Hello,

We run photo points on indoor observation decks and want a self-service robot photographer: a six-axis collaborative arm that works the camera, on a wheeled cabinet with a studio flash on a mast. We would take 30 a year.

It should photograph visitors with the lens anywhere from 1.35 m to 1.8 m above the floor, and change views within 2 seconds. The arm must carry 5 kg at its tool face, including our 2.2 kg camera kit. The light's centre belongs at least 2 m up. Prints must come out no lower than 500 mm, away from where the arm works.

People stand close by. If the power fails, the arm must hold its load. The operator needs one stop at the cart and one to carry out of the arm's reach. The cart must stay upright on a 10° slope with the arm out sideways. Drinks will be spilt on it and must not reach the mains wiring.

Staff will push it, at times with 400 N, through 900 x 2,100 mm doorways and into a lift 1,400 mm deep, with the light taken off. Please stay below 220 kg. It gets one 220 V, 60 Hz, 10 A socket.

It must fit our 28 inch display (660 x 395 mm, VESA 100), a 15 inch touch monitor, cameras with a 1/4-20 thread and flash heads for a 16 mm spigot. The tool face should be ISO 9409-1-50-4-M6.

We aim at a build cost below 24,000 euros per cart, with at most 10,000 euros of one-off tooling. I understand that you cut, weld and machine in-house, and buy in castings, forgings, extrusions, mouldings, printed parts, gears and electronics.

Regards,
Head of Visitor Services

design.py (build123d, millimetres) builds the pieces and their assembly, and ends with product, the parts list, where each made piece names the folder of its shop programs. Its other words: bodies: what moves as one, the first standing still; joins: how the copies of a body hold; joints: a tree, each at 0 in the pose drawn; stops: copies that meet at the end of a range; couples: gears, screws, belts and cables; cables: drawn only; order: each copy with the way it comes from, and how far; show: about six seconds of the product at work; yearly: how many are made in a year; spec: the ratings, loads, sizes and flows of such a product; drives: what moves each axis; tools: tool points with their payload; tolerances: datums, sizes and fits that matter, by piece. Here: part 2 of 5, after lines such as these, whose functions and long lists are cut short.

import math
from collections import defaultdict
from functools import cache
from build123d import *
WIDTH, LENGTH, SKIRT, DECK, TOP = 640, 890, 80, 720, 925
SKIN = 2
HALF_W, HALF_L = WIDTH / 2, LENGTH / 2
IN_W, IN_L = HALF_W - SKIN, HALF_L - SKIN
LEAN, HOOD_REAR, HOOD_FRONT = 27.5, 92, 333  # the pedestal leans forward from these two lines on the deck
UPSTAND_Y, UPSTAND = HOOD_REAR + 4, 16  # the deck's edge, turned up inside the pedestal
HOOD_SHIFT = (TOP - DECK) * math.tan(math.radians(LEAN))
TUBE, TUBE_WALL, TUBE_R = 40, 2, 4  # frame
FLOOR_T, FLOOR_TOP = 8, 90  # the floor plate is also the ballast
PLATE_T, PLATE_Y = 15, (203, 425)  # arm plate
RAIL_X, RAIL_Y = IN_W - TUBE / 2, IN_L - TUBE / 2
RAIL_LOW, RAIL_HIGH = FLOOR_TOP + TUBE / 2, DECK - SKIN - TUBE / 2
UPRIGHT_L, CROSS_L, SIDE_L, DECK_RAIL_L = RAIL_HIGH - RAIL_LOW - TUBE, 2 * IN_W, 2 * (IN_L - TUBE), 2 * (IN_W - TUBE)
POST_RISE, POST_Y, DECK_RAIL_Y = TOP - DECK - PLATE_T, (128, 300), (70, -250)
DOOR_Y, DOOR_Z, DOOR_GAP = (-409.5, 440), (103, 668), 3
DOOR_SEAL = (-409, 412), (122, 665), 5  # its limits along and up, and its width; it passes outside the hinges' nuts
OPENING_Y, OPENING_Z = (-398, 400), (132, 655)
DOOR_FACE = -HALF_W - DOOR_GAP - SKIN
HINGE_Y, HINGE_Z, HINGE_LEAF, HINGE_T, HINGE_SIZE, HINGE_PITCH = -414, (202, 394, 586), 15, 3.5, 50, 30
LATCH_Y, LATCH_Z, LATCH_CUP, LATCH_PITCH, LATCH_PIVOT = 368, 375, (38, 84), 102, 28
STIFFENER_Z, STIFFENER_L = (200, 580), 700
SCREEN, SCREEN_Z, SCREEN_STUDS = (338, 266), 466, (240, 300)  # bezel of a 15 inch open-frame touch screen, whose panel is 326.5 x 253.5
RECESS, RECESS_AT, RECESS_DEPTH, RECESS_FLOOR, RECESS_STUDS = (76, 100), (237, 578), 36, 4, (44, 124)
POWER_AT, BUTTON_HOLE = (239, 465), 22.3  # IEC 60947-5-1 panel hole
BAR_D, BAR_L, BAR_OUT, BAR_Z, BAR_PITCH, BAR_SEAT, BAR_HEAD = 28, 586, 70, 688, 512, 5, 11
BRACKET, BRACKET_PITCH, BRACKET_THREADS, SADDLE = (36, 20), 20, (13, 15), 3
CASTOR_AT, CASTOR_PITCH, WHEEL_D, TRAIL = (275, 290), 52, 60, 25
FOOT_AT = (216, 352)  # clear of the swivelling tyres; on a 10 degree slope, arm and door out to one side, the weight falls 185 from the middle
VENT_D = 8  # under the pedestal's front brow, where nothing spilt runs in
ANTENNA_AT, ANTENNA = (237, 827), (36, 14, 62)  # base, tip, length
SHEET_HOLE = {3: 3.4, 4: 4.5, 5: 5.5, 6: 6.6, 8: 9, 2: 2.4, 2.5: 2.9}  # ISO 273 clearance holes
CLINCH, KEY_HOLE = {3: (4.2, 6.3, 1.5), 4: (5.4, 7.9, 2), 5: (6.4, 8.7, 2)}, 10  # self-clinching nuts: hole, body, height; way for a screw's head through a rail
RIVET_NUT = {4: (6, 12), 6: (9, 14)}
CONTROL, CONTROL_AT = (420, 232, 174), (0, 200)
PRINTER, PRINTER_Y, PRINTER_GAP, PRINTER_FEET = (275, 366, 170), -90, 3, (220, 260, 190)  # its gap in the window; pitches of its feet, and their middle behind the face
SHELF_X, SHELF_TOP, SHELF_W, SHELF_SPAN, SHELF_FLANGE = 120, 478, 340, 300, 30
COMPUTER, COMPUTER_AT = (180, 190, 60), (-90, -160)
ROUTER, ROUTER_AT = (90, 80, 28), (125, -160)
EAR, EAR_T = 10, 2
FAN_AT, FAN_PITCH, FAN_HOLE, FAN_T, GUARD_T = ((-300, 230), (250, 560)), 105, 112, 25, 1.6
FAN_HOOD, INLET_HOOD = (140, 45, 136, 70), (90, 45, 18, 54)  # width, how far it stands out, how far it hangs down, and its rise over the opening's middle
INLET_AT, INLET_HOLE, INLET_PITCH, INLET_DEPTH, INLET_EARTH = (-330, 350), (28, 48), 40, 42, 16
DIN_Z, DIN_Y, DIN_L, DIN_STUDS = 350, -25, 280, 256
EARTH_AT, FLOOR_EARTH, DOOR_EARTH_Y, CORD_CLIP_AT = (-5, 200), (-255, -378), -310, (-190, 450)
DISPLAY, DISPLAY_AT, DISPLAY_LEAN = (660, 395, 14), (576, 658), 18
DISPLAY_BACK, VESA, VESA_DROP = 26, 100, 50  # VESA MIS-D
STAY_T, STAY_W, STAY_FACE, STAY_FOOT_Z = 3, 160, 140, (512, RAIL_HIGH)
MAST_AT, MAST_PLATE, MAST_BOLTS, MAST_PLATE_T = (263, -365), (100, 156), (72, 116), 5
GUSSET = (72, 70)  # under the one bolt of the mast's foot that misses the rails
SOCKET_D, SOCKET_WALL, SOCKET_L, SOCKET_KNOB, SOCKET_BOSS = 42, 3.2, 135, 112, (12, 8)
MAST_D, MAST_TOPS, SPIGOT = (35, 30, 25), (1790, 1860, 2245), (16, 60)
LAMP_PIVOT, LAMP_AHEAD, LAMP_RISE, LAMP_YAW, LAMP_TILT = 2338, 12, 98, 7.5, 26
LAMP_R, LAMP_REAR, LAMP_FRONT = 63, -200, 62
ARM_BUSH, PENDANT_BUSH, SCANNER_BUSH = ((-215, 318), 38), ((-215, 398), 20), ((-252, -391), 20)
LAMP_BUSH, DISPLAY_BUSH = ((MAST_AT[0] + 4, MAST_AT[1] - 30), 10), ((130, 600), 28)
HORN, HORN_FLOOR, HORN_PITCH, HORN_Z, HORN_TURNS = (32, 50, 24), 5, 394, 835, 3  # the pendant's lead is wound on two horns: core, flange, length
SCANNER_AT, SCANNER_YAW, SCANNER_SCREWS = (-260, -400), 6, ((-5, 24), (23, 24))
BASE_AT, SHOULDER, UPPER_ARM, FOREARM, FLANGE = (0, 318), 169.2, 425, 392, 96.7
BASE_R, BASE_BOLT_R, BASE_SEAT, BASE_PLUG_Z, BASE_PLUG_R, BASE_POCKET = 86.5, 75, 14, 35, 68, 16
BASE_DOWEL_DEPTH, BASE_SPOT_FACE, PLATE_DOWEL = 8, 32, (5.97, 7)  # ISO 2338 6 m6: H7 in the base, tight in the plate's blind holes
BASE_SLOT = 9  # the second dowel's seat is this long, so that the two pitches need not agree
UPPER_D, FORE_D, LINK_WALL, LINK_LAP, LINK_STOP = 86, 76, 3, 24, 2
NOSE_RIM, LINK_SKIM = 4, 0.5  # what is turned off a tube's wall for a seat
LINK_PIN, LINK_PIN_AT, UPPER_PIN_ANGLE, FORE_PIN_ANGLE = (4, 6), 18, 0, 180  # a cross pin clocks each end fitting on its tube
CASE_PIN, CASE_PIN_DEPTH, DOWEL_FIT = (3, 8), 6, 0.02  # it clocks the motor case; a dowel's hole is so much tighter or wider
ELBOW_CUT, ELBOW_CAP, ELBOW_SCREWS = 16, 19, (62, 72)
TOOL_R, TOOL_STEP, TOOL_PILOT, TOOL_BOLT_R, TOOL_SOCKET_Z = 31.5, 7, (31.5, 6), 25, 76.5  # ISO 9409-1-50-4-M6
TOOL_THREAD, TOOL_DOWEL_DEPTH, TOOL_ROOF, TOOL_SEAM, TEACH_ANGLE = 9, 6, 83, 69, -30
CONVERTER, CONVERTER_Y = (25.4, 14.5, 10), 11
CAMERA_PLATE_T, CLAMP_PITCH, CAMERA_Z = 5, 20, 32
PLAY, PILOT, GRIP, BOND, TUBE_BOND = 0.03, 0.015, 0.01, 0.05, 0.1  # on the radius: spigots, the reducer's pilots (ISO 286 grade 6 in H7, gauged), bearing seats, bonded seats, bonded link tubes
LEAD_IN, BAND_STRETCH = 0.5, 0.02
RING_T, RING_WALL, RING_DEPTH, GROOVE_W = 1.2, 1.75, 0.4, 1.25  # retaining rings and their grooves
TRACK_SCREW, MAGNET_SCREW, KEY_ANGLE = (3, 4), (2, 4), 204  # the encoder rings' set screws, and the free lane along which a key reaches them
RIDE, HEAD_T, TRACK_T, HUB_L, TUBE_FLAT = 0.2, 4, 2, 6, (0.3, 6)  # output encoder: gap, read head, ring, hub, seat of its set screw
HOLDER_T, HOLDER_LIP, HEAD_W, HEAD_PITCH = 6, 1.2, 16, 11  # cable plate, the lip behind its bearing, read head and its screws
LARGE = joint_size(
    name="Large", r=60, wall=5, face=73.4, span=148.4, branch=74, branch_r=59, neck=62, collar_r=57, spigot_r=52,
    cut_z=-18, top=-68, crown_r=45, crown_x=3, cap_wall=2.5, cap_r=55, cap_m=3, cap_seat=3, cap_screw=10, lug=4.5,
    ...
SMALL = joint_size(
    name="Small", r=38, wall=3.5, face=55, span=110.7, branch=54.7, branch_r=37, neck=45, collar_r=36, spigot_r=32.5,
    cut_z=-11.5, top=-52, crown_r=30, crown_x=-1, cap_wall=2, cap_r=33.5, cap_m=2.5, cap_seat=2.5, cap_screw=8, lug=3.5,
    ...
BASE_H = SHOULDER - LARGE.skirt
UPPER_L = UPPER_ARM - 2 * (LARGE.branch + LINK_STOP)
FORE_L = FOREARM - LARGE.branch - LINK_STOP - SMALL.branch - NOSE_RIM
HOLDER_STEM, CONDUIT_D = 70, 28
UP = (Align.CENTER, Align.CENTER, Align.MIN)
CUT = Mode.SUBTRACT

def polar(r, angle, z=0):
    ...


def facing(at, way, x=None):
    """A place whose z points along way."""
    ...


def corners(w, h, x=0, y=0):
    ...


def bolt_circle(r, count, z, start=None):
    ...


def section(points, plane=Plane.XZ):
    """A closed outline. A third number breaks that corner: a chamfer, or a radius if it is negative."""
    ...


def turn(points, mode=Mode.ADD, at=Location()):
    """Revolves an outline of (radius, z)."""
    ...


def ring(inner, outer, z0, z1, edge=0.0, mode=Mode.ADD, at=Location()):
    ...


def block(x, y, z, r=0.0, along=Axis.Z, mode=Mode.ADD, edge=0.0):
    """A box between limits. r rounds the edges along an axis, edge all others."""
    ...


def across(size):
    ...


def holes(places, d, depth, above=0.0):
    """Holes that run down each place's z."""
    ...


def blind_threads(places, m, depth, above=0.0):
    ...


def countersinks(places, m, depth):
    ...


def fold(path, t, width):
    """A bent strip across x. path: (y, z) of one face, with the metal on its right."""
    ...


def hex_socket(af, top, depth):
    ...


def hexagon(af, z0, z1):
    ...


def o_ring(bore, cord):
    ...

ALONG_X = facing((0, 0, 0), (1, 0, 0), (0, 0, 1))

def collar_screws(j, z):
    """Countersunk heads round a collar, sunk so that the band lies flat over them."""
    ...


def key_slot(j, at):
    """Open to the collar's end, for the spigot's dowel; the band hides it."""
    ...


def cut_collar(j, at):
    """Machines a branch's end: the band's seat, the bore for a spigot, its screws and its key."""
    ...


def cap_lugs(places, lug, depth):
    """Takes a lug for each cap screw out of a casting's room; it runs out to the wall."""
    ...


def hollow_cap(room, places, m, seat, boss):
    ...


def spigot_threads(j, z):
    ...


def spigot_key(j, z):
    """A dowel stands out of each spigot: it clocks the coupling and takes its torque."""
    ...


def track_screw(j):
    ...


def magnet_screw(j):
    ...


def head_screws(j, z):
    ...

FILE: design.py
def make_circular_spline(j):
    """Its spigot centres it, and the output flange on it, in the crossed-roller bearing's bore."""
    with BuildPart() as p:
        turn([(j.cup_r + 0.1, j.ring_z - j.pilot), (j.bore_r - PILOT, j.ring_z - j.pilot, 0.3), (j.bore_r - PILOT, j.ring_z),
              (j.ring_r, j.ring_z, LEAD_IN), (j.ring_r, j.flange_z, LEAD_IN), (j.cup_r + 0.1, j.flange_z)])
        holes(bolt_circle(j.inner_r, j.bolts, j.flange_z), SHEET_HOLE[j.m], j.ring_w)
    return p.part


def raceway(j, gap):
    """The vee in which the crossed rollers run."""
    z, v = j.bearing_z + j.outer_w / 2, j.outer_w / 8
    return [(j.split_r + gap, z - v), (j.split_r + gap + v, z), (j.split_r + gap, z + v)]


def make_roller_outer(j):
    top = j.bearing_z + j.outer_w
    with BuildPart() as p:
        turn([(j.split_r + 0.03, top), (j.seat_r - PILOT, top, LEAD_IN), (j.seat_r - PILOT, j.bearing_z, LEAD_IN), (j.split_r + 0.03, j.bearing_z), *raceway(j, 0.03)])
        holes(bolt_circle(j.outer_r, j.bolts, top), SHEET_HOLE[j.m], j.outer_w)
    return p.part


def make_roller_inner(j):
    z = j.bearing_z + j.lift
    with BuildPart() as p:
        turn([(j.split_r - 0.03, j.ring_z), (j.bore_r, j.ring_z, 0.3), (j.bore_r, z, 0.3), (j.split_r - 0.03, z), *raceway(j, -0.03)])
        holes(bolt_circle(j.inner_r, j.bolts, j.ring_z), j.m, j.inner_w)
    return p.part


def make_brim_seal(j):
    return o_ring(j.brim_seal, j.cord)


def make_flange_seal(j):
    return o_ring(j.ring_seal, j.cord)


def pin_axis(j):
    return Pos(0, 0, j.case_z - j.solenoid[2] / 2) * ALONG_X


def make_brake_solenoid(j):
    x0, w, h = j.solenoid
    with BuildPart() as p:
        block((x0, j.case_r - 1), across(w), (j.case_z, j.case_z - h), 1, Axis.X)
        block((j.ears[0] - 3, j.ears[0] + 3), across(2 * j.ears[1] + 2 * j.cap_m + 1), (j.case_z, j.case_z - j.cap_seat), 1)
        holes([Pos(j.ears[0], side * j.ears[1], j.case_z) for side in (-1, 1)], SHEET_HOLE[j.cap_m], j.cap_seat)
        ring(0, j.pin / 2 + 0.04, x0, x0 + j.guide, mode=CUT, at=pin_axis(j))
        ring(0, j.pin / 2 + 1.04, x0 + j.guide, x0 + j.guide + j.stroke + j.pin, mode=CUT, at=pin_axis(j))
    return p.part


def make_brake_pin(j):
    """Its spring is inside the solenoid."""
    x0 = j.solenoid[0] + j.guide + j.stroke
    with BuildPart() as p:
        turn([(0, j.star_r + 0.7), (j.pin / 2, j.star_r + 0.7, 0.3), (j.pin / 2, x0), (j.pin / 2 + 1, x0), (j.pin / 2 + 1, x0 + j.pin), (0, x0 + j.pin)], at=pin_axis(j))
    return p.part


def make_motor_encoder(j):
    """A two-pole ring, read by a chip on the board's underside. A set screw holds its hub, so that the clutch can be shimmed and renewed."""
    with BuildPart() as p:
        ring(j.tail_r, j.magnet_r, j.tail_z, j.magnet_z, 0.3)
        holes([magnet_screw(j)], MAGNET_SCREW[0], MAGNET_SCREW[1], j.magnet_r)
    return p.part


def make_output_encoder(j):
    """A multipole track that faces the cap, on a steel carrier that shields it from the motor's ring. A set screw holds its hub,
    so that it comes off for a change of the board."""
    z, bore, hub = j.track_z + TRACK_T, j.tube[0] / 2, track_screw(j).position.X
    with BuildPart() as p:
        turn([(bore, j.track_z), (j.magnet_r, j.track_z), (j.magnet_r, z), (hub, z), (hub, z + HUB_L), (bore, z + HUB_L, 0.3)])
        holes([track_screw(j)], TRACK_SCREW[0], TRACK_SCREW[1] + 1)
    return p.part


def make_read_head(j):
    with BuildPart() as p:
        block((j.tube[0] / 2 + 3, j.magnet_r + 4), across(HEAD_W), (j.plate_z, j.plate_z + HEAD_T), 1.5)
        holes(head_screws(j, j.plate_z + HEAD_T), 2, HEAD_T)
    return p.part


def make_spacer(j):
    with BuildPart() as p:
        hexagon(j.mount_m + 2.5, 0, j.spacer)
        turn([(0, 0), (j.mount_m / 2, 0), (j.mount_m / 2, -6, 0.3), (0, -6)])
        holes([Pos(0, 0, j.spacer)], j.mount_m, 7)
    return p.part


# ---------------------------------------------------------------- links
def base_bolts(z):
    return bolt_circle(BASE_BOLT_R, 4, z)


def base_dowels(z):
    return bolt_circle(BASE_BOLT_R, 2, z, 90)


BASE_PLUG = facing((-BASE_PLUG_R, 0, BASE_PLUG_Z), (-1, 0, 0), (0, 1, 0))
BASE_COLLAR = Pos(0, 0, SHOULDER - LARGE.span)


def make_base():
    j, neck = LARGE, SHOULDER - LARGE.nose
    with BuildPart() as p:
        turn([(63, 0, 1), (BASE_R, 0, 0.5), (BASE_R, 12, -4), (j.branch_r, 62, -30), (j.branch_r, neck), (j.collar_r, neck), (j.collar_r, BASE_H), (j.spigot_r, BASE_H, LEAD_IN),
              (j.spigot_r, neck), (j.spigot_r - 2, neck), (j.spigot_r - 2, 60), (63, 24)])
        holes(base_bolts(BASE_SEAT), SHEET_HOLE[8], BASE_SEAT)
        with BuildSketch(Plane.XY.offset(BASE_SEAT)):
            with PolarLocations(BASE_BOLT_R + 10, 4, 45):
                SlotCenterToCenter(20, BASE_POCKET)
        extrude(amount=45, mode=CUT)
        holes([base_dowels(0)[0] * Rot(180, 0, 0)], 6, BASE_DOWEL_DEPTH)
        with BuildSketch():
            with Locations(base_dowels(0)[1]):
                SlotOverall(BASE_SLOT, 6 + DOWEL_FIT, 90)
        extrude(amount=BASE_DOWEL_DEPTH, mode=CUT)
        holes([BASE_PLUG], BASE_SPOT_FACE, 0, 25)
        holes([BASE_PLUG], 20, 20)
        countersinks([BASE_COLLAR * at for at in collar_screws(j, j.screw_row)], j.m, j.collar_r - j.spigot_r + 1)
        key_slot(j, BASE_COLLAR)
    return p.part


def make_base_plug():
    """Panel socket (M20 x 1.5) with the arm cable's locking plug."""
    with BuildPart() as p:
        turn([(0, -12), (10, -12, 0.8), (10, 0), (15, 0), (15, 16, 1), (13, 16), (13, 22), (17, 22, 1.5), (17, 46, 1.5), (14.5, 46), (14.5, 70), (8, 88, 1), (0, 88)])
        with Locations((0, 0, 34)), PolarLocations(17, 12):
            Box(2, 2.5, 20, mode=CUT)
    return p.part


def link_pin(r, angle, z):
    return facing(polar(r, angle, z), polar(1, angle))


def flange_pin(tube_d, angle):
    return link_pin(tube_d / 2 + 2.3, angle, LINK_STOP + LINK_PIN_AT)


NOSE_PIN = link_pin(FORE_D / 2 - 0.2, FORE_PIN_ANGLE, NOSE_RIM + LINK_PIN_AT)


def spigot_holes(j):
    """The screws and the dowel of a link's spigot, which is 8 thick."""
    holes(spigot_threads(j, j.screw_row - j.branch), j.m, 8.5, 1)
    holes([spigot_key(j, j.screw_row - j.branch)], j.key[0] - DOWEL_FIT, j.key_depth)


def link_flange(tube_d, angle):
    """A spigot for a large branch that flares down to the tube bonded and pinned in it."""
    j, r, back, end = LARGE, tube_d / 2, LARGE.neck - LARGE.branch, LINK_STOP + LINK_LAP
    seat = r - LINK_SKIM + TUBE_BOND
    with BuildPart() as p:
        turn([(j.spigot_r - 8, back, 0.5), (j.spigot_r - PLAY, back, 0.8), (j.spigot_r - PLAY, 0), (j.branch_r, 0, 0.3), (j.branch_r, 4, -2), (r + 3, 14, -10), (r + 2, end, 0.5), (seat, end, LEAD_IN),
              (seat, LINK_STOP), (r - LINK_WALL, LINK_STOP), (r - LINK_WALL, -1), (j.spigot_r - 8, -1)])
        spigot_holes(j)
        holes([flange_pin(tube_d, angle)], LINK_PIN[0] - DOWEL_FIT, LINK_PIN[1], 1)
    return p.part


def make_upper_flange():
    return link_flange(UPPER_D, UPPER_PIN_ANGLE)


def make_forearm_flange():
    return link_flange(FORE_D, FORE_PIN_ANGLE)


def make_forearm_nose():
    j, back, seat = SMALL, SMALL.neck - SMALL.branch, FORE_D / 2 - LINK_WALL + LINK_SKIM - TUBE_BOND
    with BuildPart() as p:
        turn([(j.spigot_r - 8, back, 0.5), (j.spigot_r - PLAY, back, 0.8), (j.spigot_r - PLAY, 0), (FORE_D / 2, 0, 0.3), (FORE_D / 2, NOSE_RIM), (seat, NOSE_RIM),
              (seat, NOSE_RIM + LINK_LAP, 1), (seat - 3.4, NOSE_RIM + LINK_LAP), (seat - 3.4, 8), (j.spigot_r - 8, 1)])
        spigot_holes(j)
        holes([NOSE_PIN], LINK_PIN[0] - DOWEL_FIT, LINK_PIN[1] + 1)
    return p.part


def tube_pins(d, length, angle):
    return [link_pin(d / 2, angle, z) for z in (LINK_PIN_AT, length - LINK_PIN_AT)]


def link_tube(d, length, angle, bored):
    """Its seats are turned: outside for a flange, and in the bore for the forearm's nose."""
    r, bore, lap = d / 2, d / 2 - LINK_WALL, LINK_LAP + 0.3
    root = [(bore, 0), (r - LINK_SKIM, 0, LEAD_IN), (r - LINK_SKIM, lap), (r, lap)]
    tip = [(r, length), (bore + LINK_SKIM, length, LEAD_IN), (bore + LINK_SKIM, length - lap), (bore, length - lap)] if bored else [(x, length - z, *edge) for x, z, *edge in root[::-1]]
    with BuildPart() as p:
        turn(root + tip)
        holes(tube_pins(d, length, angle), LINK_PIN[0] + DOWEL_FIT, LINK_WALL + 1)
    return p.part


def make_upper_tube():
    return link_tube(UPPER_D, UPPER_L, UPPER_PIN_ANGLE, False)


def make_forearm_tube():
    return link_tube(FORE_D, FORE_L, FORE_PIN_ANGLE, True)


ELBOW_SEAM = facing(Vector(-1, 0, -1).normalized() * ELBOW_CUT, (-1, 0, -1), (0, 1, 0))
ELBOW_LEGS = (ALONG_X, Location())


def elbow_places():
    return [ELBOW_SEAM * Pos(y, u) for y, u in corners(*ELBOW_SCREWS)]


def mitred(outline):
    """Two like legs, along x and along z, that meet in a mitre."""
    mitre = Plane((0, 0, 0), z_dir=(-1, 0, 1))
    with BuildPart(mode=Mode.PRIVATE) as p:
        turn(outline, at=Rot(0, 0, 180))
        split(bisect_by=mitre, keep=Keep.TOP)
        mirror(about=mitre)
    return p.part


def elbow_body(stock=0):
    return mitred([(0, -LARGE.r), (LARGE.branch_r, -LARGE.r), (LARGE.branch_r, LARGE.branch + stock), (0, LARGE.branch + stock)])


def elbow_hollow(reach):
    j = LARGE
    return mitred([(0, -j.r), (j.branch_r - j.wall, -j.r), (j.branch_r - j.wall, j.spigot_r - 8), (j.spigot_r - 2, j.spigot_r), (j.spigot_r - 2, j.branch + reach), (0, j.branch + reach)])


def elbow_room(reach=10):
    with BuildPart(mode=Mode.PRIVATE) as p:
        add(elbow_hollow(reach))
        cap_lugs(elbow_places(), LARGE.lug, LARGE.cap_screw + 1)
    return p.part


def make_elbow():
    with BuildPart() as p:
        add(elbow_body())
        split(bisect_by=Plane(ELBOW_SEAM), keep=Keep.BOTTOM)
        add(elbow_room(), mode=CUT)
        for leg in ELBOW_LEGS:
            cut_collar(LARGE, leg)
        blind_threads(elbow_places(), LARGE.cap_m, LARGE.cap_thread)
    return p.part


def elbow_cap_body(wall=0.0):
    """The mitre's lens-shaped section, drawn in to a flat crown."""
    rows = []
    for rise, size in ((0, 1), (0.6, 0.88), (1, 0.72)):
        r = LARGE.branch_r * size - wall * 1.15
        with BuildSketch(Plane(ELBOW_SEAM).offset(rise * (ELBOW_CAP - wall))) as row:
            for side, mode in ((1, Mode.ADD), (-1, Mode.INTERSECT)):
                with Locations((0, side * ELBOW_CUT * size)):
                    Ellipse(r * math.sqrt(2), r, rotation=90 * side, mode=mode)
        rows.append(row.sketch)
    with BuildPart(mode=Mode.PRIVATE) as p:
        loft(rows)
    return p.part


def make_elbow_cap():
    with BuildPart() as p:
        add(elbow_cap_body())
        hollow_cap(elbow_cap_body(LARGE.cap_wall), elbow_places(), LARGE.cap_m, LARGE.cap_seat, LARGE.lug + 0.3)
    return p.part


TOOL_SOCKET, TEACH_BUTTON = (facing(polar(SMALL.branch_r, angle, TOOL_SOCKET_Z), polar(1, angle)) for angle in (-90, TEACH_ANGLE))
TOOL_COLLAR = Pos(0, 0, SMALL.span) * Rot(180, 0, 0)


def tool_bolts(z):
    return bolt_circle(TOOL_BOLT_R, 4, z)


def turned_tool_flange():
    j = SMALL
    with BuildPart(mode=Mode.PRIVATE) as p:
        turn([(j.spigot_r, j.skirt, LEAD_IN), (j.collar_r, j.skirt), (j.collar_r, j.nose), (j.branch_r, j.nose), (j.branch_r, FLANGE - TOOL_STEP, 1.5), (TOOL_R, FLANGE - TOOL_STEP), (TOOL_R, FLANGE, LEAD_IN),
              (TOOL_PILOT[0] / 2, FLANGE, LEAD_IN), (TOOL_PILOT[0] / 2, FLANGE - TOOL_PILOT[1]), (7, FLANGE - TOOL_PILOT[1]), (7, TOOL_ROOF), (j.spigot_r - 3, TOOL_ROOF), (j.spigot_r - 3, j.nose), (j.spigot_r, j.nose)])
    return p.part


def make_tool_flange():
    j = SMALL
    with BuildPart() as p:
        add(turned_tool_flange())
        ring(j.branch_r - RING_DEPTH, j.r, TOOL_SEAM, TOOL_SEAM + GROOVE_W, mode=CUT)
        blind_threads(tool_bolts(FLANGE), 6, TOOL_THREAD)
        holes([Pos(0, TOOL_BOLT_R, FLANGE)], 6, TOOL_DOWEL_DEPTH)
        holes([TOOL_SOCKET, TEACH_BUTTON], 8, 9, 1)
        countersinks([TOOL_COLLAR * at for at in collar_screws(j, j.screw_row)], j.m, j.collar_r - j.spigot_r + 1)
        key_slot(j, TOOL_COLLAR)
    return p.part


def make_tool_converter():
    w, d, h = CONVERTER
    with BuildPart() as p:
        block(across(w), (CONVERTER_Y, CONVERTER_Y + d), (TOOL_ROOF - h, TOOL_ROOF), 1)
    return p.part


def make_tool_socket():
    """M8 socket with the camera lead's plug."""
    with BuildPart() as p:
        turn([(0, -8), (4, -8, 0.4), (4, 0), (5.5, 0), (5.5, 8, 0.6), (3, 8), (3, 11), (0, 11)])
    return p.part


def make_teach_button():
    """While it is held, the arm can be led by hand."""
    with BuildPart() as p:
        turn([(0, -10), (4, -10, 0.4), (4, 0), (5.5, 0), (5.5, 2.5, 0.6), (3, 2.5), (3, 5, -1), (0, 5)])
    return p.part


def clamp_screws(z):
    return [Pos(side * CLAMP_PITCH / 2, 0, z) for side in (-1, 1)]


def make_camera_bracket():
    with BuildPart() as p:
        turn([(0, -5), (TOOL_PILOT[0] / 2 - PLAY, -5, LEAD_IN), (TOOL_PILOT[0] / 2 - PLAY, 0), (TOOL_R + 2.5, 0, LEAD_IN), (TOOL_R + 2.5, CAMERA_PLATE_T, LEAD_IN), (0, CAMERA_PLATE_T)])
        countersinks(tool_bolts(CAMERA_PLATE_T - 0.1), 6, CAMERA_PLATE_T)
        holes([Pos(0, TOOL_BOLT_R, CAMERA_PLATE_T)], 6.1, CAMERA_PLATE_T)
        holes(clamp_screws(CAMERA_PLATE_T), 5, CAMERA_PLATE_T + 5)
    return p.part


# ---------------------------------------------------------------- camera: z up from the tool flange, the lens along +y
CLAMP_TOP, LENS_X, LENS_Z = 21, 10, 68
LENS = facing((LENS_X, 0, LENS_Z), (0, 1, 0), (1, 0, 0))


def make_camera_clamp():
    """Lever clamp for a 38 mm dovetail plate."""
    with BuildPart() as p:
        block((-34, 50), across(58), (CAMERA_PLATE_T, CLAMP_TOP + 5), 5)
        extrude(section([(-19.1, CLAMP_TOP), (19.1, CLAMP_TOP), (14.1, CLAMP_TOP + 5), (-14.1, CLAMP_TOP + 5)], Plane.YZ), 60, both=True, mode=CUT)
        block((-30, 2), (-31, -28), (CLAMP_TOP - 6, CLAMP_TOP + 4), 4.5, Axis.Y)  # the safety catch's button
        block((-58, -34), (8, 22), (CAMERA_PLATE_T, CAMERA_PLATE_T + 10), 3)
        extrude(section([(-44, 8), (-54, 10), (-76, -2, -3), (-74, -8, -2), (-64, -6), (-62, -20, -2), (-54, -20, -2)], Plane.XZ.offset(-15)), 5, both=True)
        countersinks(clamp_screws(CLAMP_TOP - 0.5), 5, CLAMP_TOP)
    return p.part


def make_camera_plate():
    """Dovetail L-plate; its upright guards the camera's sockets."""
    with BuildPart() as p:
        extrude(section([(-19, CLAMP_TOP), (19, CLAMP_TOP), (13.5, CLAMP_TOP + 5.5), (21, CLAMP_TOP + 5.5), (21, CAMERA_Z), (-21, CAMERA_Z), (-21, CLAMP_TOP + 5.5), (-13.5, CLAMP_TOP + 5.5)], Plane.YZ.offset(-54)), 130, dir=(1, 0, 0))
        block((-54, -48), across(42), (CAMERA_Z, 108), 2, Axis.X)
        block((-55, -47), across(26), (CAMERA_Z + 8, 100), 4, Axis.X, CUT)
        holes([Pos(LENS_X, 0, CAMERA_Z)], 6.6, 12)
        holes([Pos(LENS_X, 0, CLAMP_TOP + 4)], 12.5, 5)
    return p.part


def make_tripod_screw():
    with BuildPart() as p:
        turn([(0, -12), (3.175, -12, 0.5), (3.175, 0), (5.75, 0), (5.75, 3, 0.5), (0, 3)])
        hex_socket(4, 3, 2.2)
    return p.part


def make_camera():
    with BuildPart() as p:
        block((-45, 92), (-25, 26), (CAMERA_Z, 114), 11, edge=4)
        block((58, 92), (0, 56), (CAMERA_Z, 108), 14, edge=4)
        extrude(section([(LENS_X - 30, 112), (LENS_X + 30, 112), (LENS_X + 16, 131, -4), (LENS_X - 16, 131, -4)], Plane.XZ.offset(-30)), 52, dir=(0, -1, 0))
        block((LENS_X - 19, LENS_X + 19), (-36, -20), (103, 129), 8, Axis.Y, edge=2)
        block((-36, 52), (-29, -24), (40, 99), 3, Axis.Y)
        ring(0, 33, 20, 34, 1, at=LENS)
        for x, y, r in ((-29, 0, 11), (74, -10, 9), (76, 38, 6)):
            ring(0, r, 104, 121 if y < 20 else 112, 1, at=Pos(x, y))
        for z in (52, 68, 84):
            ring(0, 4, 0, 7, 1, at=facing((66, -20, z), (0, -1, 0)))
        block((-48, -40), across(12), (109, 113), 1, Axis.Y)  # the strap's lug and its eyelet
        extrude(section([(-44, 112), (-59, 132, -1), (-62, 130, -1), (-47.5, 111)], Plane.XZ), 4, both=True)
        block((LENS_X - 12, LENS_X + 12), (-14, 8), (130, 135))
        block((LENS_X - 9.3, LENS_X + 9.3), (-15, 5), (131.5, 133.6), mode=CUT)  # ISO 518 shoe
        block((LENS_X - 6.3, LENS_X + 6.3), (-15, 5), (133, 136), mode=CUT)
        holes([Pos(LENS_X, 1, 131.5)], 2.2, 1)
        holes([facing((LENS_X, 0, CAMERA_Z), (0, 0, -1))], 6.35, 7)  # ISO 1222, 1/4-20
    return p.part


def make_lens():
    with BuildPart() as p:
        turn([(0, 34), (33, 34), (33, 46), (38, 52), (38, 72), (39.5, 72, 0.5), (39.5, 86, 0.5), (38.5, 86), (38.5, 92), (41.5, 94), (41.5, 124, 1), (40.5, 124), (40.5, 128), (44, 130), (44, 152, 1),
              (42, 152), (42, 158), (46, 160), (47, 196), (45, 196), (42, 164), (35, 162), (0, 162)], at=LENS)
        for side in (-1, 1):  # the hood's petals
            with Locations(LENS * Pos(side * 34, side * 34, 224), LENS * Pos(side * 34, -side * 34, 224)):
                Sphere(34, mode=CUT)
        with Locations(LENS * facing(polar(39.5, 225, 79), polar(1, 225), (0, 0, 1))):  # the focus switch
            Box(10, 16, 3)
            Box(4, 6, 6)
        ring(0, 4, -2, 1.5, 0.5, at=LENS * facing(polar(39.5, 160, 80), polar(1, 160)))  # the focus hold button
    return p.part


def make_lens_glass():
    with BuildPart() as p:
        turn([(0, 162), (34, 162), (20, 166, -40), (0, 167)], at=LENS)
    return p.part


def make_flash_trigger():
    with BuildPart() as p:
        block((LENS_X - 9.25, LENS_X + 9.25), (-13, 5), (131.5, 133.55))
        block((LENS_X - 6.2, LENS_X + 6.2), (-12, 4), (133, 137))
        ring(0, 1, 131, 132, 0.2, at=Pos(LENS_X, 1))  # the sprung locking pin
        ring(0, 12, 135, 143, 1, at=Pos(LENS_X, -4))
        extrude(section([(-18, 143, -3), (6, 143, -3), (46, 176, -5), (36, 194, -5), (-26, 166, -5)], Plane.YZ.offset(LENS_X)), 19, both=True)
    return p.part


# ---------------------------------------------------------------- conduit holders: z along the tube, the stem along +x
def hose_clamp(d):
    with BuildPart() as p:
        ring(d / 2, d / 2 + 0.8, -6, 6)
        block((d / 2 + 0.5, d / 2 + 11), across(24), across(13), 4, Axis.Y)
    return p.part


def make_upper_strap():
    return hose_clamp(UPPER_D)


def make_forearm_strap():
    return hose_clamp(FORE_D)


def conduit_holder(d, eye):
    """Strapped saddle, ball stem and a clasp that the conduit slides in."""
    out = d / 2 + HOLDER_STEM
    with BuildPart() as p:
        ring(d / 2, d / 2 + 1, -16, 16)
        block((d / 2 - 16, d / 2 + 12), across(56), across(32), 5, Axis.X)
        Cylinder(d / 2, 40, mode=CUT)
        turn([(0, d / 2 + 10), (16, d / 2 + 10), (16, d / 2 + 20, 2), (9, d / 2 + 24), (9, out - CONDUIT_D / 2), (0, out - CONDUIT_D / 2)], at=ALONG_X)
        clasp = facing((out, 0, 0), eye)
        turn([(0, -30), (27, -30, 2), (27, -20, 2), (22, -20), (22, 20), (27, 20, 2), (27, 30, 2), (0, 30)], at=clasp)
        with Locations(*[clasp * Pos(0, 0, z) for z in across(50)]), PolarLocations(29, 4, 45):  # hinge and catch lugs
            Box(10, 6, 6)
        ring(0, CONDUIT_D / 2 + 3, -31, 31, mode=CUT, at=clasp)
    return p.part


UPPER_EYE, FORE_EYE = (0.25, 0.92, 0.3), (0.1, 0.35, 0.93)


def make_upper_holder():
    return conduit_holder(UPPER_D, UPPER_EYE)


def make_forearm_holder():
    return conduit_holder(FORE_D, FORE_EYE)


def make_conduit_guard():
    """A ball-shaped wear ring clipped round the conduit."""
    with BuildPart() as p:
        turn([(CONDUIT_D / 2, -16), (26, -16, -11), (26, 16, -11), (CONDUIT_D / 2, 16)])
    return p.part


# ---------------------------------------------------------------- frame
def frame_tube(length):
    """Box section along z, about its middle."""
    with BuildSketch() as sketch:
        RectangleRounded(TUBE, TUBE, TUBE_R)
        RectangleRounded(TUBE - 2 * TUBE_WALL, TUBE - 2 * TUBE_WALL, TUBE_R - TUBE_WALL, mode=CUT)
    extrude(sketch.sketch, length / 2, both=True)


def cross_rail_at(side, z):
    return facing((0, side * RAIL_Y, z), (1, 0, 0), (0, 1, 0))


def side_rail_at(side, z):
    return facing((side * RAIL_X, 0, z), (0, 1, 0), (1, 0, 0))


def upright_at(x, y):
    return Pos(x * RAIL_X, y * RAIL_Y, (RAIL_LOW + RAIL_HIGH) / 2)


def seen_from(at, places):
    return [at.inverse() * p for p in places]


def mast_bolts(z):
    return [Pos(x, y, z) for x, y in corners(*MAST_BOLTS, *MAST_AT)]


def bracket_screws(y):
    return [facing((side * BAR_PITCH / 2 + x, y, BAR_Z), (0, 1, 0)) for side in (-1, 1) for x in across(BRACKET_PITCH)]


def stay_screws(y, z):
    return [facing((x, y, z), (0, -1, 0)) for x in across(STAY_W - 50)]


def hinge_screws(x, side):
    return [facing((x, HINGE_Y + side * HINGE_LEAF, z + step), (-1, 0, 0)) for z in HINGE_Z for step in across(HINGE_PITCH)]


# holes of the rails that have any: places, diameter, depth
KEYED = ((KEY_HOLE, TUBE_WALL), (SHEET_HOLE[5], TUBE))
REAR_RAIL_HOLES = [*((seen_from(cross_rail_at(-1, RAIL_HIGH), bracket_screws(TUBE - IN_L)), *size) for size in KEYED),
                   (seen_from(cross_rail_at(-1, RAIL_HIGH), mast_bolts(DECK - SKIN)[:2]), RIVET_NUT[6][0] + 0.5, TUBE_WALL)]
FRONT_RAIL_HOLES = [(seen_from(cross_rail_at(1, RAIL_HIGH), stay_screws(IN_L - TUBE, RAIL_HIGH)), *size) for size in KEYED]
MAST_RAIL_HOLES = [(seen_from(side_rail_at(1, RAIL_HIGH), mast_bolts(DECK - SKIN)[3:]), RIVET_NUT[6][0] + 0.5, TUBE_WALL)]
HINGE_POST_HOLES = [(seen_from(upright_at(-1, -1), hinge_screws(-IN_W, -1)), RIVET_NUT[4][0] + 0.5, TUBE_WALL)]


def rail(length, drilled=()):
    with BuildPart() as p:
        frame_tube(length)
        for places, d, depth in drilled:
            holes(places, d, depth + 0.5, 1)
    return p.part


def make_cross_rail():
    return rail(CROSS_L)


def make_rear_rail():
    return rail(CROSS_L, REAR_RAIL_HOLES)


def make_front_rail():
    return rail(CROSS_L, FRONT_RAIL_HOLES)


def make_side_rail():
    return rail(SIDE_L)


def make_mast_rail():
    return rail(SIDE_L, MAST_RAIL_HOLES)


def make_deck_rail():
    return rail(DECK_RAIL_L)


def make_upright():
    return rail(UPRIGHT_L)

def make_hinge_post():
    return rail(UPRIGHT_L, HINGE_POST_HOLES)


POST_L = POST_RISE / math.cos(math.radians(LEAN))


def make_pedestal_post():
    with BuildPart() as p:
        frame_tube(POST_L + TUBE)
        for end, keep in ((1, Keep.BOTTOM), (-1, Keep.TOP)):
            split(bisect_by=Plane(Pos(0, 0, end * POST_L / 2) * Rot(LEAN, 0, 0)), keep=keep)
    return p.part


def ears(size, at):
    """The four screws of a unit that stands on two flanges."""
    return corners(size[0] + 2 * EAR, size[1] - 40, *at)


CASTORS = corners(2 * CASTOR_AT[0], 2 * CASTOR_AT[1])
FEET = corners(2 * FOOT_AT[0], 2 * FOOT_AT[1])
CASTOR_SCREWS = [spot for at in CASTORS for spot in corners(CASTOR_PITCH, CASTOR_PITCH, *at)]
COMPUTER_SCREWS = ears(COMPUTER, COMPUTER_AT) + ears(ROUTER, ROUTER_AT)
FLOOR_THREADS = {4: [FLOOR_EARTH] + COMPUTER_SCREWS, 5: ears(CONTROL, CONTROL_AT), 6: CASTOR_SCREWS, 12: FEET}


def make_floor_plate():
    with BuildPart() as p:
        block(across(2 * IN_W), across(2 * IN_L), (FLOOR_TOP - FLOOR_T, FLOOR_TOP))
        for m, spots in FLOOR_THREADS.items():
            holes([Pos(x, y, FLOOR_TOP) for x, y in spots], m, FLOOR_T)
    return p.part


GUSSET_BOLT = mast_bolts(DECK - SKIN)[2]


def make_mast_gusset():
    with BuildPart() as p:
        block((IN_W - TUBE - GUSSET[0], IN_W - TUBE), [GUSSET_BOLT.position.Y + y for y in across(GUSSET[1])], (DECK - SKIN - FLOOR_T, DECK - SKIN), 3)
        holes([GUSSET_BOLT], 6, FLOOR_T)
    return p.part


def under_base(places):
    return [Pos(*BASE_AT) * p for p in places]


def pedestal_bushes(z, depth, more=0):
    for (x, y), d in (ARM_BUSH, PENDANT_BUSH):
        holes([Pos(x, y, z)], d + more, depth)


def make_arm_plate():
    top = TOP - SKIN
    with BuildPart() as p:
        block(across(2 * IN_W), PLATE_Y, (top - PLATE_T, top))
        holes(under_base(base_bolts(top)), 8, PLATE_T)
        holes(under_base(base_dowels(top)), *PLATE_DOWEL)
        pedestal_bushes(top, PLATE_T, 4)
    return p.part


# ---------------------------------------------------------------- skins
REAR_PATH = [(-HALF_L, SKIRT), (-HALF_L, DECK), (UPSTAND_Y, DECK), tuple(Vector(UPSTAND_Y, DECK) + polar(UPSTAND, 90 - LEAN))[:2]]
HOOD_PATH = [(HOOD_REAR + 0.5, DECK + 1), (HOOD_REAR + HOOD_SHIFT, TOP), (HOOD_FRONT + HOOD_SHIFT, TOP), (HOOD_FRONT, DECK)]
FRONT_PATH = [(HOOD_FRONT - 7, DECK), (HALF_L, DECK), (HALF_L, SKIRT)]
SIDE_OUTLINE = [(-HALF_L, SKIRT), (-HALF_L, DECK, -4), (HOOD_REAR, DECK, -1), (*HOOD_PATH[1], -4), (*HOOD_PATH[2], -4), (HOOD_FRONT, DECK, -1), (HALF_L, DECK, -4), (HALF_L, SKIRT)]


def on_rear(x, z, y=-HALF_L):
    """A place on the rear panel; its z points out."""
    return facing((x, y, z), (0, -1, 0), (1, 0, 0))


def on_right(y, z, x=HALF_W):
    return facing((x, y, z), (1, 0, 0), (0, 1, 0))


def window(at, size, r, depth=SKIN):
    with BuildSketch(Plane(at)) as sketch:
        RectangleRounded(*size, r)
    extrude(sketch.sketch, -depth, mode=CUT)


REAR_STUDS = corners(*SCREEN_STUDS, 0, SCREEN_Z) + corners(*RECESS_STUDS, *RECESS_AT)
RIGHT_STUDS = [(DIN_Y + y, DIN_Z) for y in across(DIN_STUDS)] + [CORD_CLIP_AT, EARTH_AT]
FAN_STUDS = [spot for at in FAN_AT for spot in corners(FAN_PITCH, FAN_PITCH, *at)]
PRINTER_WINDOW, PRINTER_PLACE = on_right(PRINTER_Y, SHELF_TOP + PRINTER[2] / 2), Pos(HALF_W, PRINTER_Y, SHELF_TOP) * Rot(0, 0, -90)
INLET_SCREWS = [(INLET_AT[0] + y, INLET_AT[1]) for y in across(INLET_PITCH)]


SCANNER = Pos(*SCANNER_AT, DECK) * Rot(0, 0, SCANNER_YAW)


def scanner_screws(z):
    return [facing((x, y, z), (0, 0, -1)) for x, y in SCANNER_SCREWS]


def make_rear_shell():
    """Rear panel and deck. The upstand keeps the deck's edge straight while the hood is welded on."""
    with BuildPart() as p:
        fold(REAR_PATH, SKIN, 2 * IN_W)
        window(on_rear(0, SCREEN_Z), (SCREEN[0] + 1, SCREEN[1] + 1), 2)
        window(on_rear(*RECESS_AT), (RECESS[0] + 0.6, RECESS[1] + 0.6), 2)
        holes([on_rear(*POWER_AT)], BUTTON_HOLE, SKIN)
        holes([on_rear(*at) for at in REAR_STUDS], 4, SKIN)
        holes(bracket_screws(-IN_L), SHEET_HOLE[5], SKIN)
        holes(mast_bolts(DECK), RIVET_NUT[6][0], SKIN)
        holes([SCANNER * at for at in scanner_screws(-SKIN)], SHEET_HOLE[4], SKIN)
        for at, d in (LAMP_BUSH, SCANNER_BUSH):
            holes([Pos(*at, DECK)], d, SKIN)
    return p.part


HOOD_FACE = facing((0, HOOD_FRONT + (HORN_Z - DECK) * math.tan(math.radians(LEAN)), HORN_Z), Vector(0, *tuple(polar(1, -LEAN))[:2]), (-1, 0, 0))


def horn_places(z):
    """Under the pedestal's front brow, behind the display."""
    return [HOOD_FACE * Pos(x, 0, z) for x in across(HORN_PITCH)]


def make_cord_horn():
    core, flange, length = HORN[0] / 2, HORN[1] / 2, HORN[2]
    with BuildPart() as p:
        turn([(SHEET_HOLE[4] / 2, 0), (core, 0), (core, length - 3, -1), (flange, length - 3, -1), (flange, length, -1), (core - 3, length, -1), (core - 3, HORN_FLOOR, -2), (SHEET_HOLE[4] / 2, HORN_FLOOR)])
    return p.part


def make_hood():
    with BuildPart() as p:
        fold(HOOD_PATH, SKIN, 2 * IN_W)
        holes(under_base(base_bolts(TOP)), 10, SKIN)
        holes(under_base(base_dowels(TOP)), 8, SKIN)
        pedestal_bushes(TOP, SKIN)
        holes(horn_places(0), CLINCH[4][0], SKIN + 1, 1)
        holes([HOOD_FACE], VENT_D, SKIN + 1, 1)
    return p.part


DISPLAY_BUSH_AT = facing((DISPLAY_BUSH[0][0], HALF_L, DISPLAY_BUSH[0][1]), (0, 1, 0), (1, 0, 0))


def make_front_shell():
    with BuildPart() as p:
        fold(FRONT_PATH, SKIN, 2 * IN_W)
        holes([at for z in STAY_FOOT_Z for at in stay_screws(IN_L, z)], SHEET_HOLE[5], SKIN)
        holes([DISPLAY_BUSH_AT], DISPLAY_BUSH[1], SKIN)
    return p.part


def make_left_side():
    with BuildPart() as p:
        extrude(section(SIDE_OUTLINE, Plane.YZ.offset(-HALF_W)), SKIN, dir=(1, 0, 0))
        block((-HALF_W, -IN_W), OPENING_Y, OPENING_Z, 8, Axis.X, CUT)
        holes(hinge_screws(-HALF_W, -1), RIVET_NUT[4][0], SKIN)
    return p.part


def make_right_side():
    with BuildPart() as p:
        extrude(section(SIDE_OUTLINE, Plane.YZ.offset(IN_W)), SKIN, dir=(1, 0, 0))
        with BuildSketch(Plane.YZ.offset(IN_W)):
            for y, z in FAN_AT:
                for row in range(-49, 50, 7):
                    with Locations((y, z + row)):
                        SlotOverall(round(2 * math.sqrt((FAN_HOLE / 2) ** 2 - row**2)), 4)
        extrude(amount=SKIN, mode=CUT)
        holes([on_right(*at) for at in FAN_STUDS], 4, SKIN)
        holes([on_right(*at) for at in RIGHT_STUDS], 4, SKIN)
        holes([on_right(*at) for at in INLET_SCREWS], CLINCH[3][0], SKIN)
        window(on_right(*INLET_AT), INLET_HOLE, 2)
        window(PRINTER_WINDOW, (PRINTER[0] + 2 * PRINTER_GAP, PRINTER[2] + 2 * PRINTER_GAP), 4 + PRINTER_GAP)
        holes([on_right(*ANTENNA_AT)], BUTTON_HOLE, SKIN)
    return p.part


def drip_hood(width, out, drop):
    """Bent, with its two ends welded in, and open below; z = 0 where it leaves the panel, and y points out."""
    face = out - SKIN
    fold([(face, -drop), (face, -10), (0, 0), (0, 10)], SKIN, width)
    for x in (-width / 2, width / 2 - SKIN):
        extrude(section([(0, -drop), (face + 0.5, -drop), (face + 0.5, -9.5), (0, 0.5)], Plane.YZ.offset(x)), SKIN, dir=(1, 0, 0))


def make_fan_hood():
    with BuildPart() as p:
        drip_hood(*FAN_HOOD[:3])
    return p.part


def make_inlet_hood():
    with BuildPart() as p:
        drip_hood(*INLET_HOOD[:3])
    return p.part


def on_door(y, z, x=DOOR_FACE):
    return facing((x, y, z), (-1, 0, 0), (0, -1, 0))


def latch_screws(x):
    return [facing((x, LATCH_Y, LATCH_Z + z), (1, 0, 0)) for z in across(LATCH_PITCH)]


def make_door():
    """Its edges, like those of the skins, are deburred by hand before the coat."""
    with BuildPart() as p:
        block((DOOR_FACE, DOOR_FACE + SKIN), DOOR_Y, DOOR_Z, 3, Axis.X)
        window(on_door(LATCH_Y, LATCH_Z), (LATCH_CUP[0] + 0.6, LATCH_CUP[1] + 0.6), 3)
        holes(latch_screws(DOOR_FACE + SKIN), SHEET_HOLE[4], SKIN)
        holes(hinge_screws(DOOR_FACE, 1), CLINCH[4][0], SKIN)
    return p.part


def make_door_seal():
    """A soft strip round the opening, drawn as the shut door squeezes it."""
    along, up, w = DOOR_SEAL
    gap = (DOOR_FACE + SKIN, -HALF_W)
    with BuildPart() as p:
        block(gap, along, up)
        block(gap, (along[0] + w, along[1] - w), (up[0] + w, up[1] - w), mode=CUT)
    return p.part


STIFFENER_PATH = [(-40, 2), (-20, 2), (-20, 22), (20, 22), (20, 2), (40, 2)]
DOOR_EARTH = Pos(DOOR_EARTH_Y, 0, STIFFENER_PATH[2][1])


def make_door_stiffener():
    with BuildPart() as p:
        fold(STIFFENER_PATH, SKIN, STIFFENER_L)
        holes([DOOR_EARTH], 4, SKIN)
    return p.part


SHELF_PATH = [(PRINTER_Y + side * (SHELF_SPAN / 2 + out), z) for side in (-1, 1) for out, z in ((SHELF_FLANGE, RAIL_HIGH - TUBE / 2), (0, RAIL_HIGH - TUBE / 2), (0, SHELF_TOP))[::-side]]


def printer_screws(z):
    """In the printer's frame, from below."""
    return [facing((x, y, z), (0, 0, -1)) for x, y in corners(*PRINTER_FEET[:2], 0, -PRINTER_FEET[2])]


def make_shelf():
    """The printer's cradle; it hangs under the two deck rails."""
    with BuildPart() as p:
        fold(SHELF_PATH, SKIN, SHELF_W)
        holes([Pos(-SHELF_X, 0) * PRINTER_PLACE * at for at in printer_screws(-SKIN)], SHEET_HOLE[5], SKIN)
    return p.part


DISPLAY_PLACE = facing((0, *DISPLAY_AT), (0, math.cos(math.radians(DISPLAY_LEAN)), math.sin(math.radians(DISPLAY_LEAN))), (-1, 0, 0))
VESA_PLACE = DISPLAY_PLACE * Pos(0, -VESA_DROP, -DISPLAY_BACK)
STAY_TOP, STAY_LOW = ((VESA_PLACE * Pos(0, y)).position for y in across(STAY_FACE)[::-1])
STAY_PATH = [(HALF_L + STAY_T, STAY_FOOT_Z[1] + 12), (HALF_L + STAY_T, STAY_TOP.Z), (STAY_TOP.Y, STAY_TOP.Z), (STAY_LOW.Y, STAY_LOW.Z), (HALF_L + STAY_T, STAY_LOW.Z), (HALF_L + STAY_T, STAY_FOOT_Z[0] - 12)]


def vesa_screws(z):
    return [VESA_PLACE * facing((x, y, z), (0, 0, -1)) for x, y in corners(VESA, VESA)]


def make_display_stay():
    with BuildPart() as p:
        fold(STAY_PATH, STAY_T, STAY_W)
        holes(vesa_screws(-STAY_T), SHEET_HOLE[4], STAY_T)
        holes([at for z in STAY_FOOT_Z for at in stay_screws(HALF_L, z)], CLINCH[5][0], STAY_T)
    return p.part


# ---------------------------------------------------------------- push bar, stop recess, mast foot
def bar_screws():
    return [facing((0, 0, z), (0, -1, 0)) * Pos(0, 0, BAR_SEAT) for z in across(BAR_PITCH)]


def make_push_bar():
    with BuildPart() as p:
        ring(0, BAR_D / 2, *across(BAR_L), 1.5)
        holes(bar_screws(), SHEET_HOLE[6], BAR_D)
        holes(bar_screws(), BAR_HEAD, 0, BAR_D)
    return p.part


BRACKET_L = BAR_OUT - BAR_D / 2 + SADDLE + 1


def make_bar_bracket():
    """z runs from the panel to the bar."""
    with BuildPart() as p:
        block(across(BRACKET[0]), across(BRACKET[1]), (0, BRACKET_L))
        ring(0, BAR_D / 2, -30, 30, mode=CUT, at=Pos(0, 0, BAR_OUT) * ALONG_X)
        blind_threads([Pos(0, 0, BAR_OUT - BAR_D / 2)], 6, BRACKET_THREADS[0], 2)
        blind_threads([facing((x, 0, 0), (0, 0, -1)) for x in across(BRACKET_PITCH)], 5, BRACKET_THREADS[1])
    return p.part


def make_stop_recess():
    """z points out of the rear panel, from its outer face."""
    (w, h), wall = RECESS, 2
    with BuildPart() as p:
        block(across(w), across(h), (-RECESS_DEPTH - RECESS_FLOOR, 0), 2.5)
        block(across(w), across(RECESS_STUDS[1] + 16), (-SKIN - 3, -SKIN), 2.5)
        block(across(w - 2 * wall), across(h - 2 * wall), (-RECESS_DEPTH, 0), 1.5, mode=CUT)
        holes([Pos(0, 0, -RECESS_DEPTH)], BUTTON_HOLE + 0.2, RECESS_FLOOR)
        holes([Pos(x, y, -SKIN) for x, y in corners(*RECESS_STUDS)], 4.8, 3)
    return p.part


def make_mast_foot():
    with BuildPart() as p:
        block([MAST_AT[0] + x for x in across(MAST_PLATE[0])], [MAST_AT[1] + y for y in across(MAST_PLATE[1])], (DECK, DECK + MAST_PLATE_T), 3)
        countersinks(mast_bolts(DECK + MAST_PLATE_T), 6, MAST_PLATE_T)
        holes([Pos(*LAMP_BUSH[0], DECK + MAST_PLATE_T)], LAMP_BUSH[1], MAST_PLATE_T)
    return p.part


KNOB_ANGLE = -25
SOCKET_THREAD = facing(polar(SOCKET_D / 2, KNOB_ANGLE, SOCKET_KNOB), polar(1, KNOB_ANGLE), (0, 0, 1))


def make_mast_socket():
    with BuildPart() as p:
        ring(SOCKET_D / 2 - SOCKET_WALL, SOCKET_D / 2, 0, SOCKET_L)
        holes([SOCKET_THREAD], SOCKET_BOSS[0], SOCKET_WALL + 2, 1)
    return p.part


def make_weld_nut():
    pilot, height = SOCKET_BOSS[0] / 2 - 0.05, SOCKET_BOSS[1]
    with BuildPart() as p:
        turn([(4, -2.5), (pilot, -2.5, 0.3), (pilot, 0), (8, 0), (8, height, 0.8), (4, height)])
    return p.part


# ---------------------------------------------------------------- mast and flash, bought
def make_wing_knob():
    """M8, its tip at z = 0."""
    with BuildPart() as p:
        turn([(0, 0), (4, 0, 0.8), (4, 25), (8, 25, 1), (9, 50), (0, 50)])
        block(across(56), across(11), (42, 58), 5, Axis.Y, edge=2)
    return p.part


def mast_section(k, foot, collar):
    """Tube k of the column, with the collar that grips the next one."""
    r, top = MAST_D[k] / 2, MAST_TOPS[k]
    with BuildPart() as p:
        bore = MAST_D[k + 1] / 2 + 0.05
        turn([(r - 1.2, foot), (r, foot, 0.5), (r, top - collar), (r + 3.5, top - collar, 1), (r + 3.5, top - 26), (r + 2, top - 24), (r + 2, top, 1), (bore, top), (bore, top - 26), (r - 1.2, top - 26)])
        for z in (top - collar, top - 31):  # the collar's beads, and the ribs between them
            ring(r + 2, r + 5, z, z + 4, 0.8)
        with Locations((0, 0, top - collar + 2)), PolarLocations(r + 3.5, 6, 30):
            Box(2.4, 2.5, collar - 31, align=UP)
        ring(r + 1.4, r + 3, top - 10, top - 8.5, mode=CUT)
        block((r + 1, r + 16), across(16), (top - 24, top - 2), 5, Axis.Y)
        block((r + 1, r + 15), across(14), (top - collar + 2, top - 32), 6, Axis.Y)
        holes([collar_knob(k)], 8, 21)
    return p.part


def collar_knob(k):
    return facing((MAST_D[k] / 2 + 16, 0, MAST_TOPS[k] - 13), (1, 0, 0), (0, 0, 1))


def make_mast_column():
    return mast_section(0, DECK + MAST_PLATE_T, 70)


def make_mast_middle():
    return mast_section(1, MAST_TOPS[0] - 800, 68)


def make_mast_riser():
    r, top = MAST_D[2] / 2, MAST_TOPS[2]
    with BuildPart() as p:
        turn([(r - 1.2, top - 850), (r, top - 850, 0.5), (r, top, 2), (SPIGOT[0] / 2, top), (SPIGOT[0] / 2, top + 12), (6, top + 14), (6, top + 20), (SPIGOT[0] / 2, top + 22),
              (SPIGOT[0] / 2, top + SPIGOT[1], 1), (0, top + SPIGOT[1]), (0, top - 20), (r - 1.2, top - 20)])
    return p.part


YOKE_KNOB = facing((-12, 0, MAST_TOPS[2] + 48 - LAMP_PIVOT), (-1, 0, 0), (0, 0, 1))


def make_lamp_yoke():
    """The flash's stand bracket; z = 0 at the tilt pivot."""
    seat = MAST_TOPS[2] + SPIGOT[1] - LAMP_PIVOT
    with BuildPart() as p:
        turn([(SPIGOT[0] / 2 + 0.05, seat - 34), (13, seat - 34, 1), (14, seat + 10), (0, seat + 10), (0, seat), (SPIGOT[0] / 2 + 0.05, seat)])
        extrude(section([(-14, seat + 4), (16, seat + 4), (LAMP_AHEAD + 17, -6, -16), (LAMP_AHEAD + 8, 18, -16), (-14, 12, -12)], Plane.YZ), 14, both=True)
        block(across(12.1), (-30, 50), (-20, 30), mode=CUT)
        ring(0, 4.05, -15, 15, mode=CUT, at=Pos(0, LAMP_AHEAD) * ALONG_X)
        holes([YOKE_KNOB], 6, 6, 3)
    return p.part


def make_yoke_knob():
    """M6, its tip at z = 0."""
    with BuildPart() as p:
        turn([(0, 0), (3, 0, 0.6), (3, 12), (6, 12, 1), (6, 26), (0, 26)])
        block(across(9), across(38), (22, 34), 4, Axis.X)
    return p.part


def make_tilt_lever():
    """The clamping lever on the tilt pivot; z along the pivot."""
    with BuildPart() as p:
        turn([(0, -20), (9, -20, 1), (9, -14), (4, -14), (4, 14), (10, 14), (10, 30), (8, 32), (8, 46), (12, 48), (12, 72, 2), (0, 72)])
        extrude(section([(-8, 54), (10, 54), (70, 72, -4), (68, 85, -4), (-8, 68)], Plane.XZ), 7, both=True)
    return p.part


LAMP_AXIS = facing((0, 0, LAMP_RISE), (0, 1, 0), (1, 0, 0))
LAMP_PLUG = Vector(14, LAMP_REAR + 6, LAMP_RISE - 38)
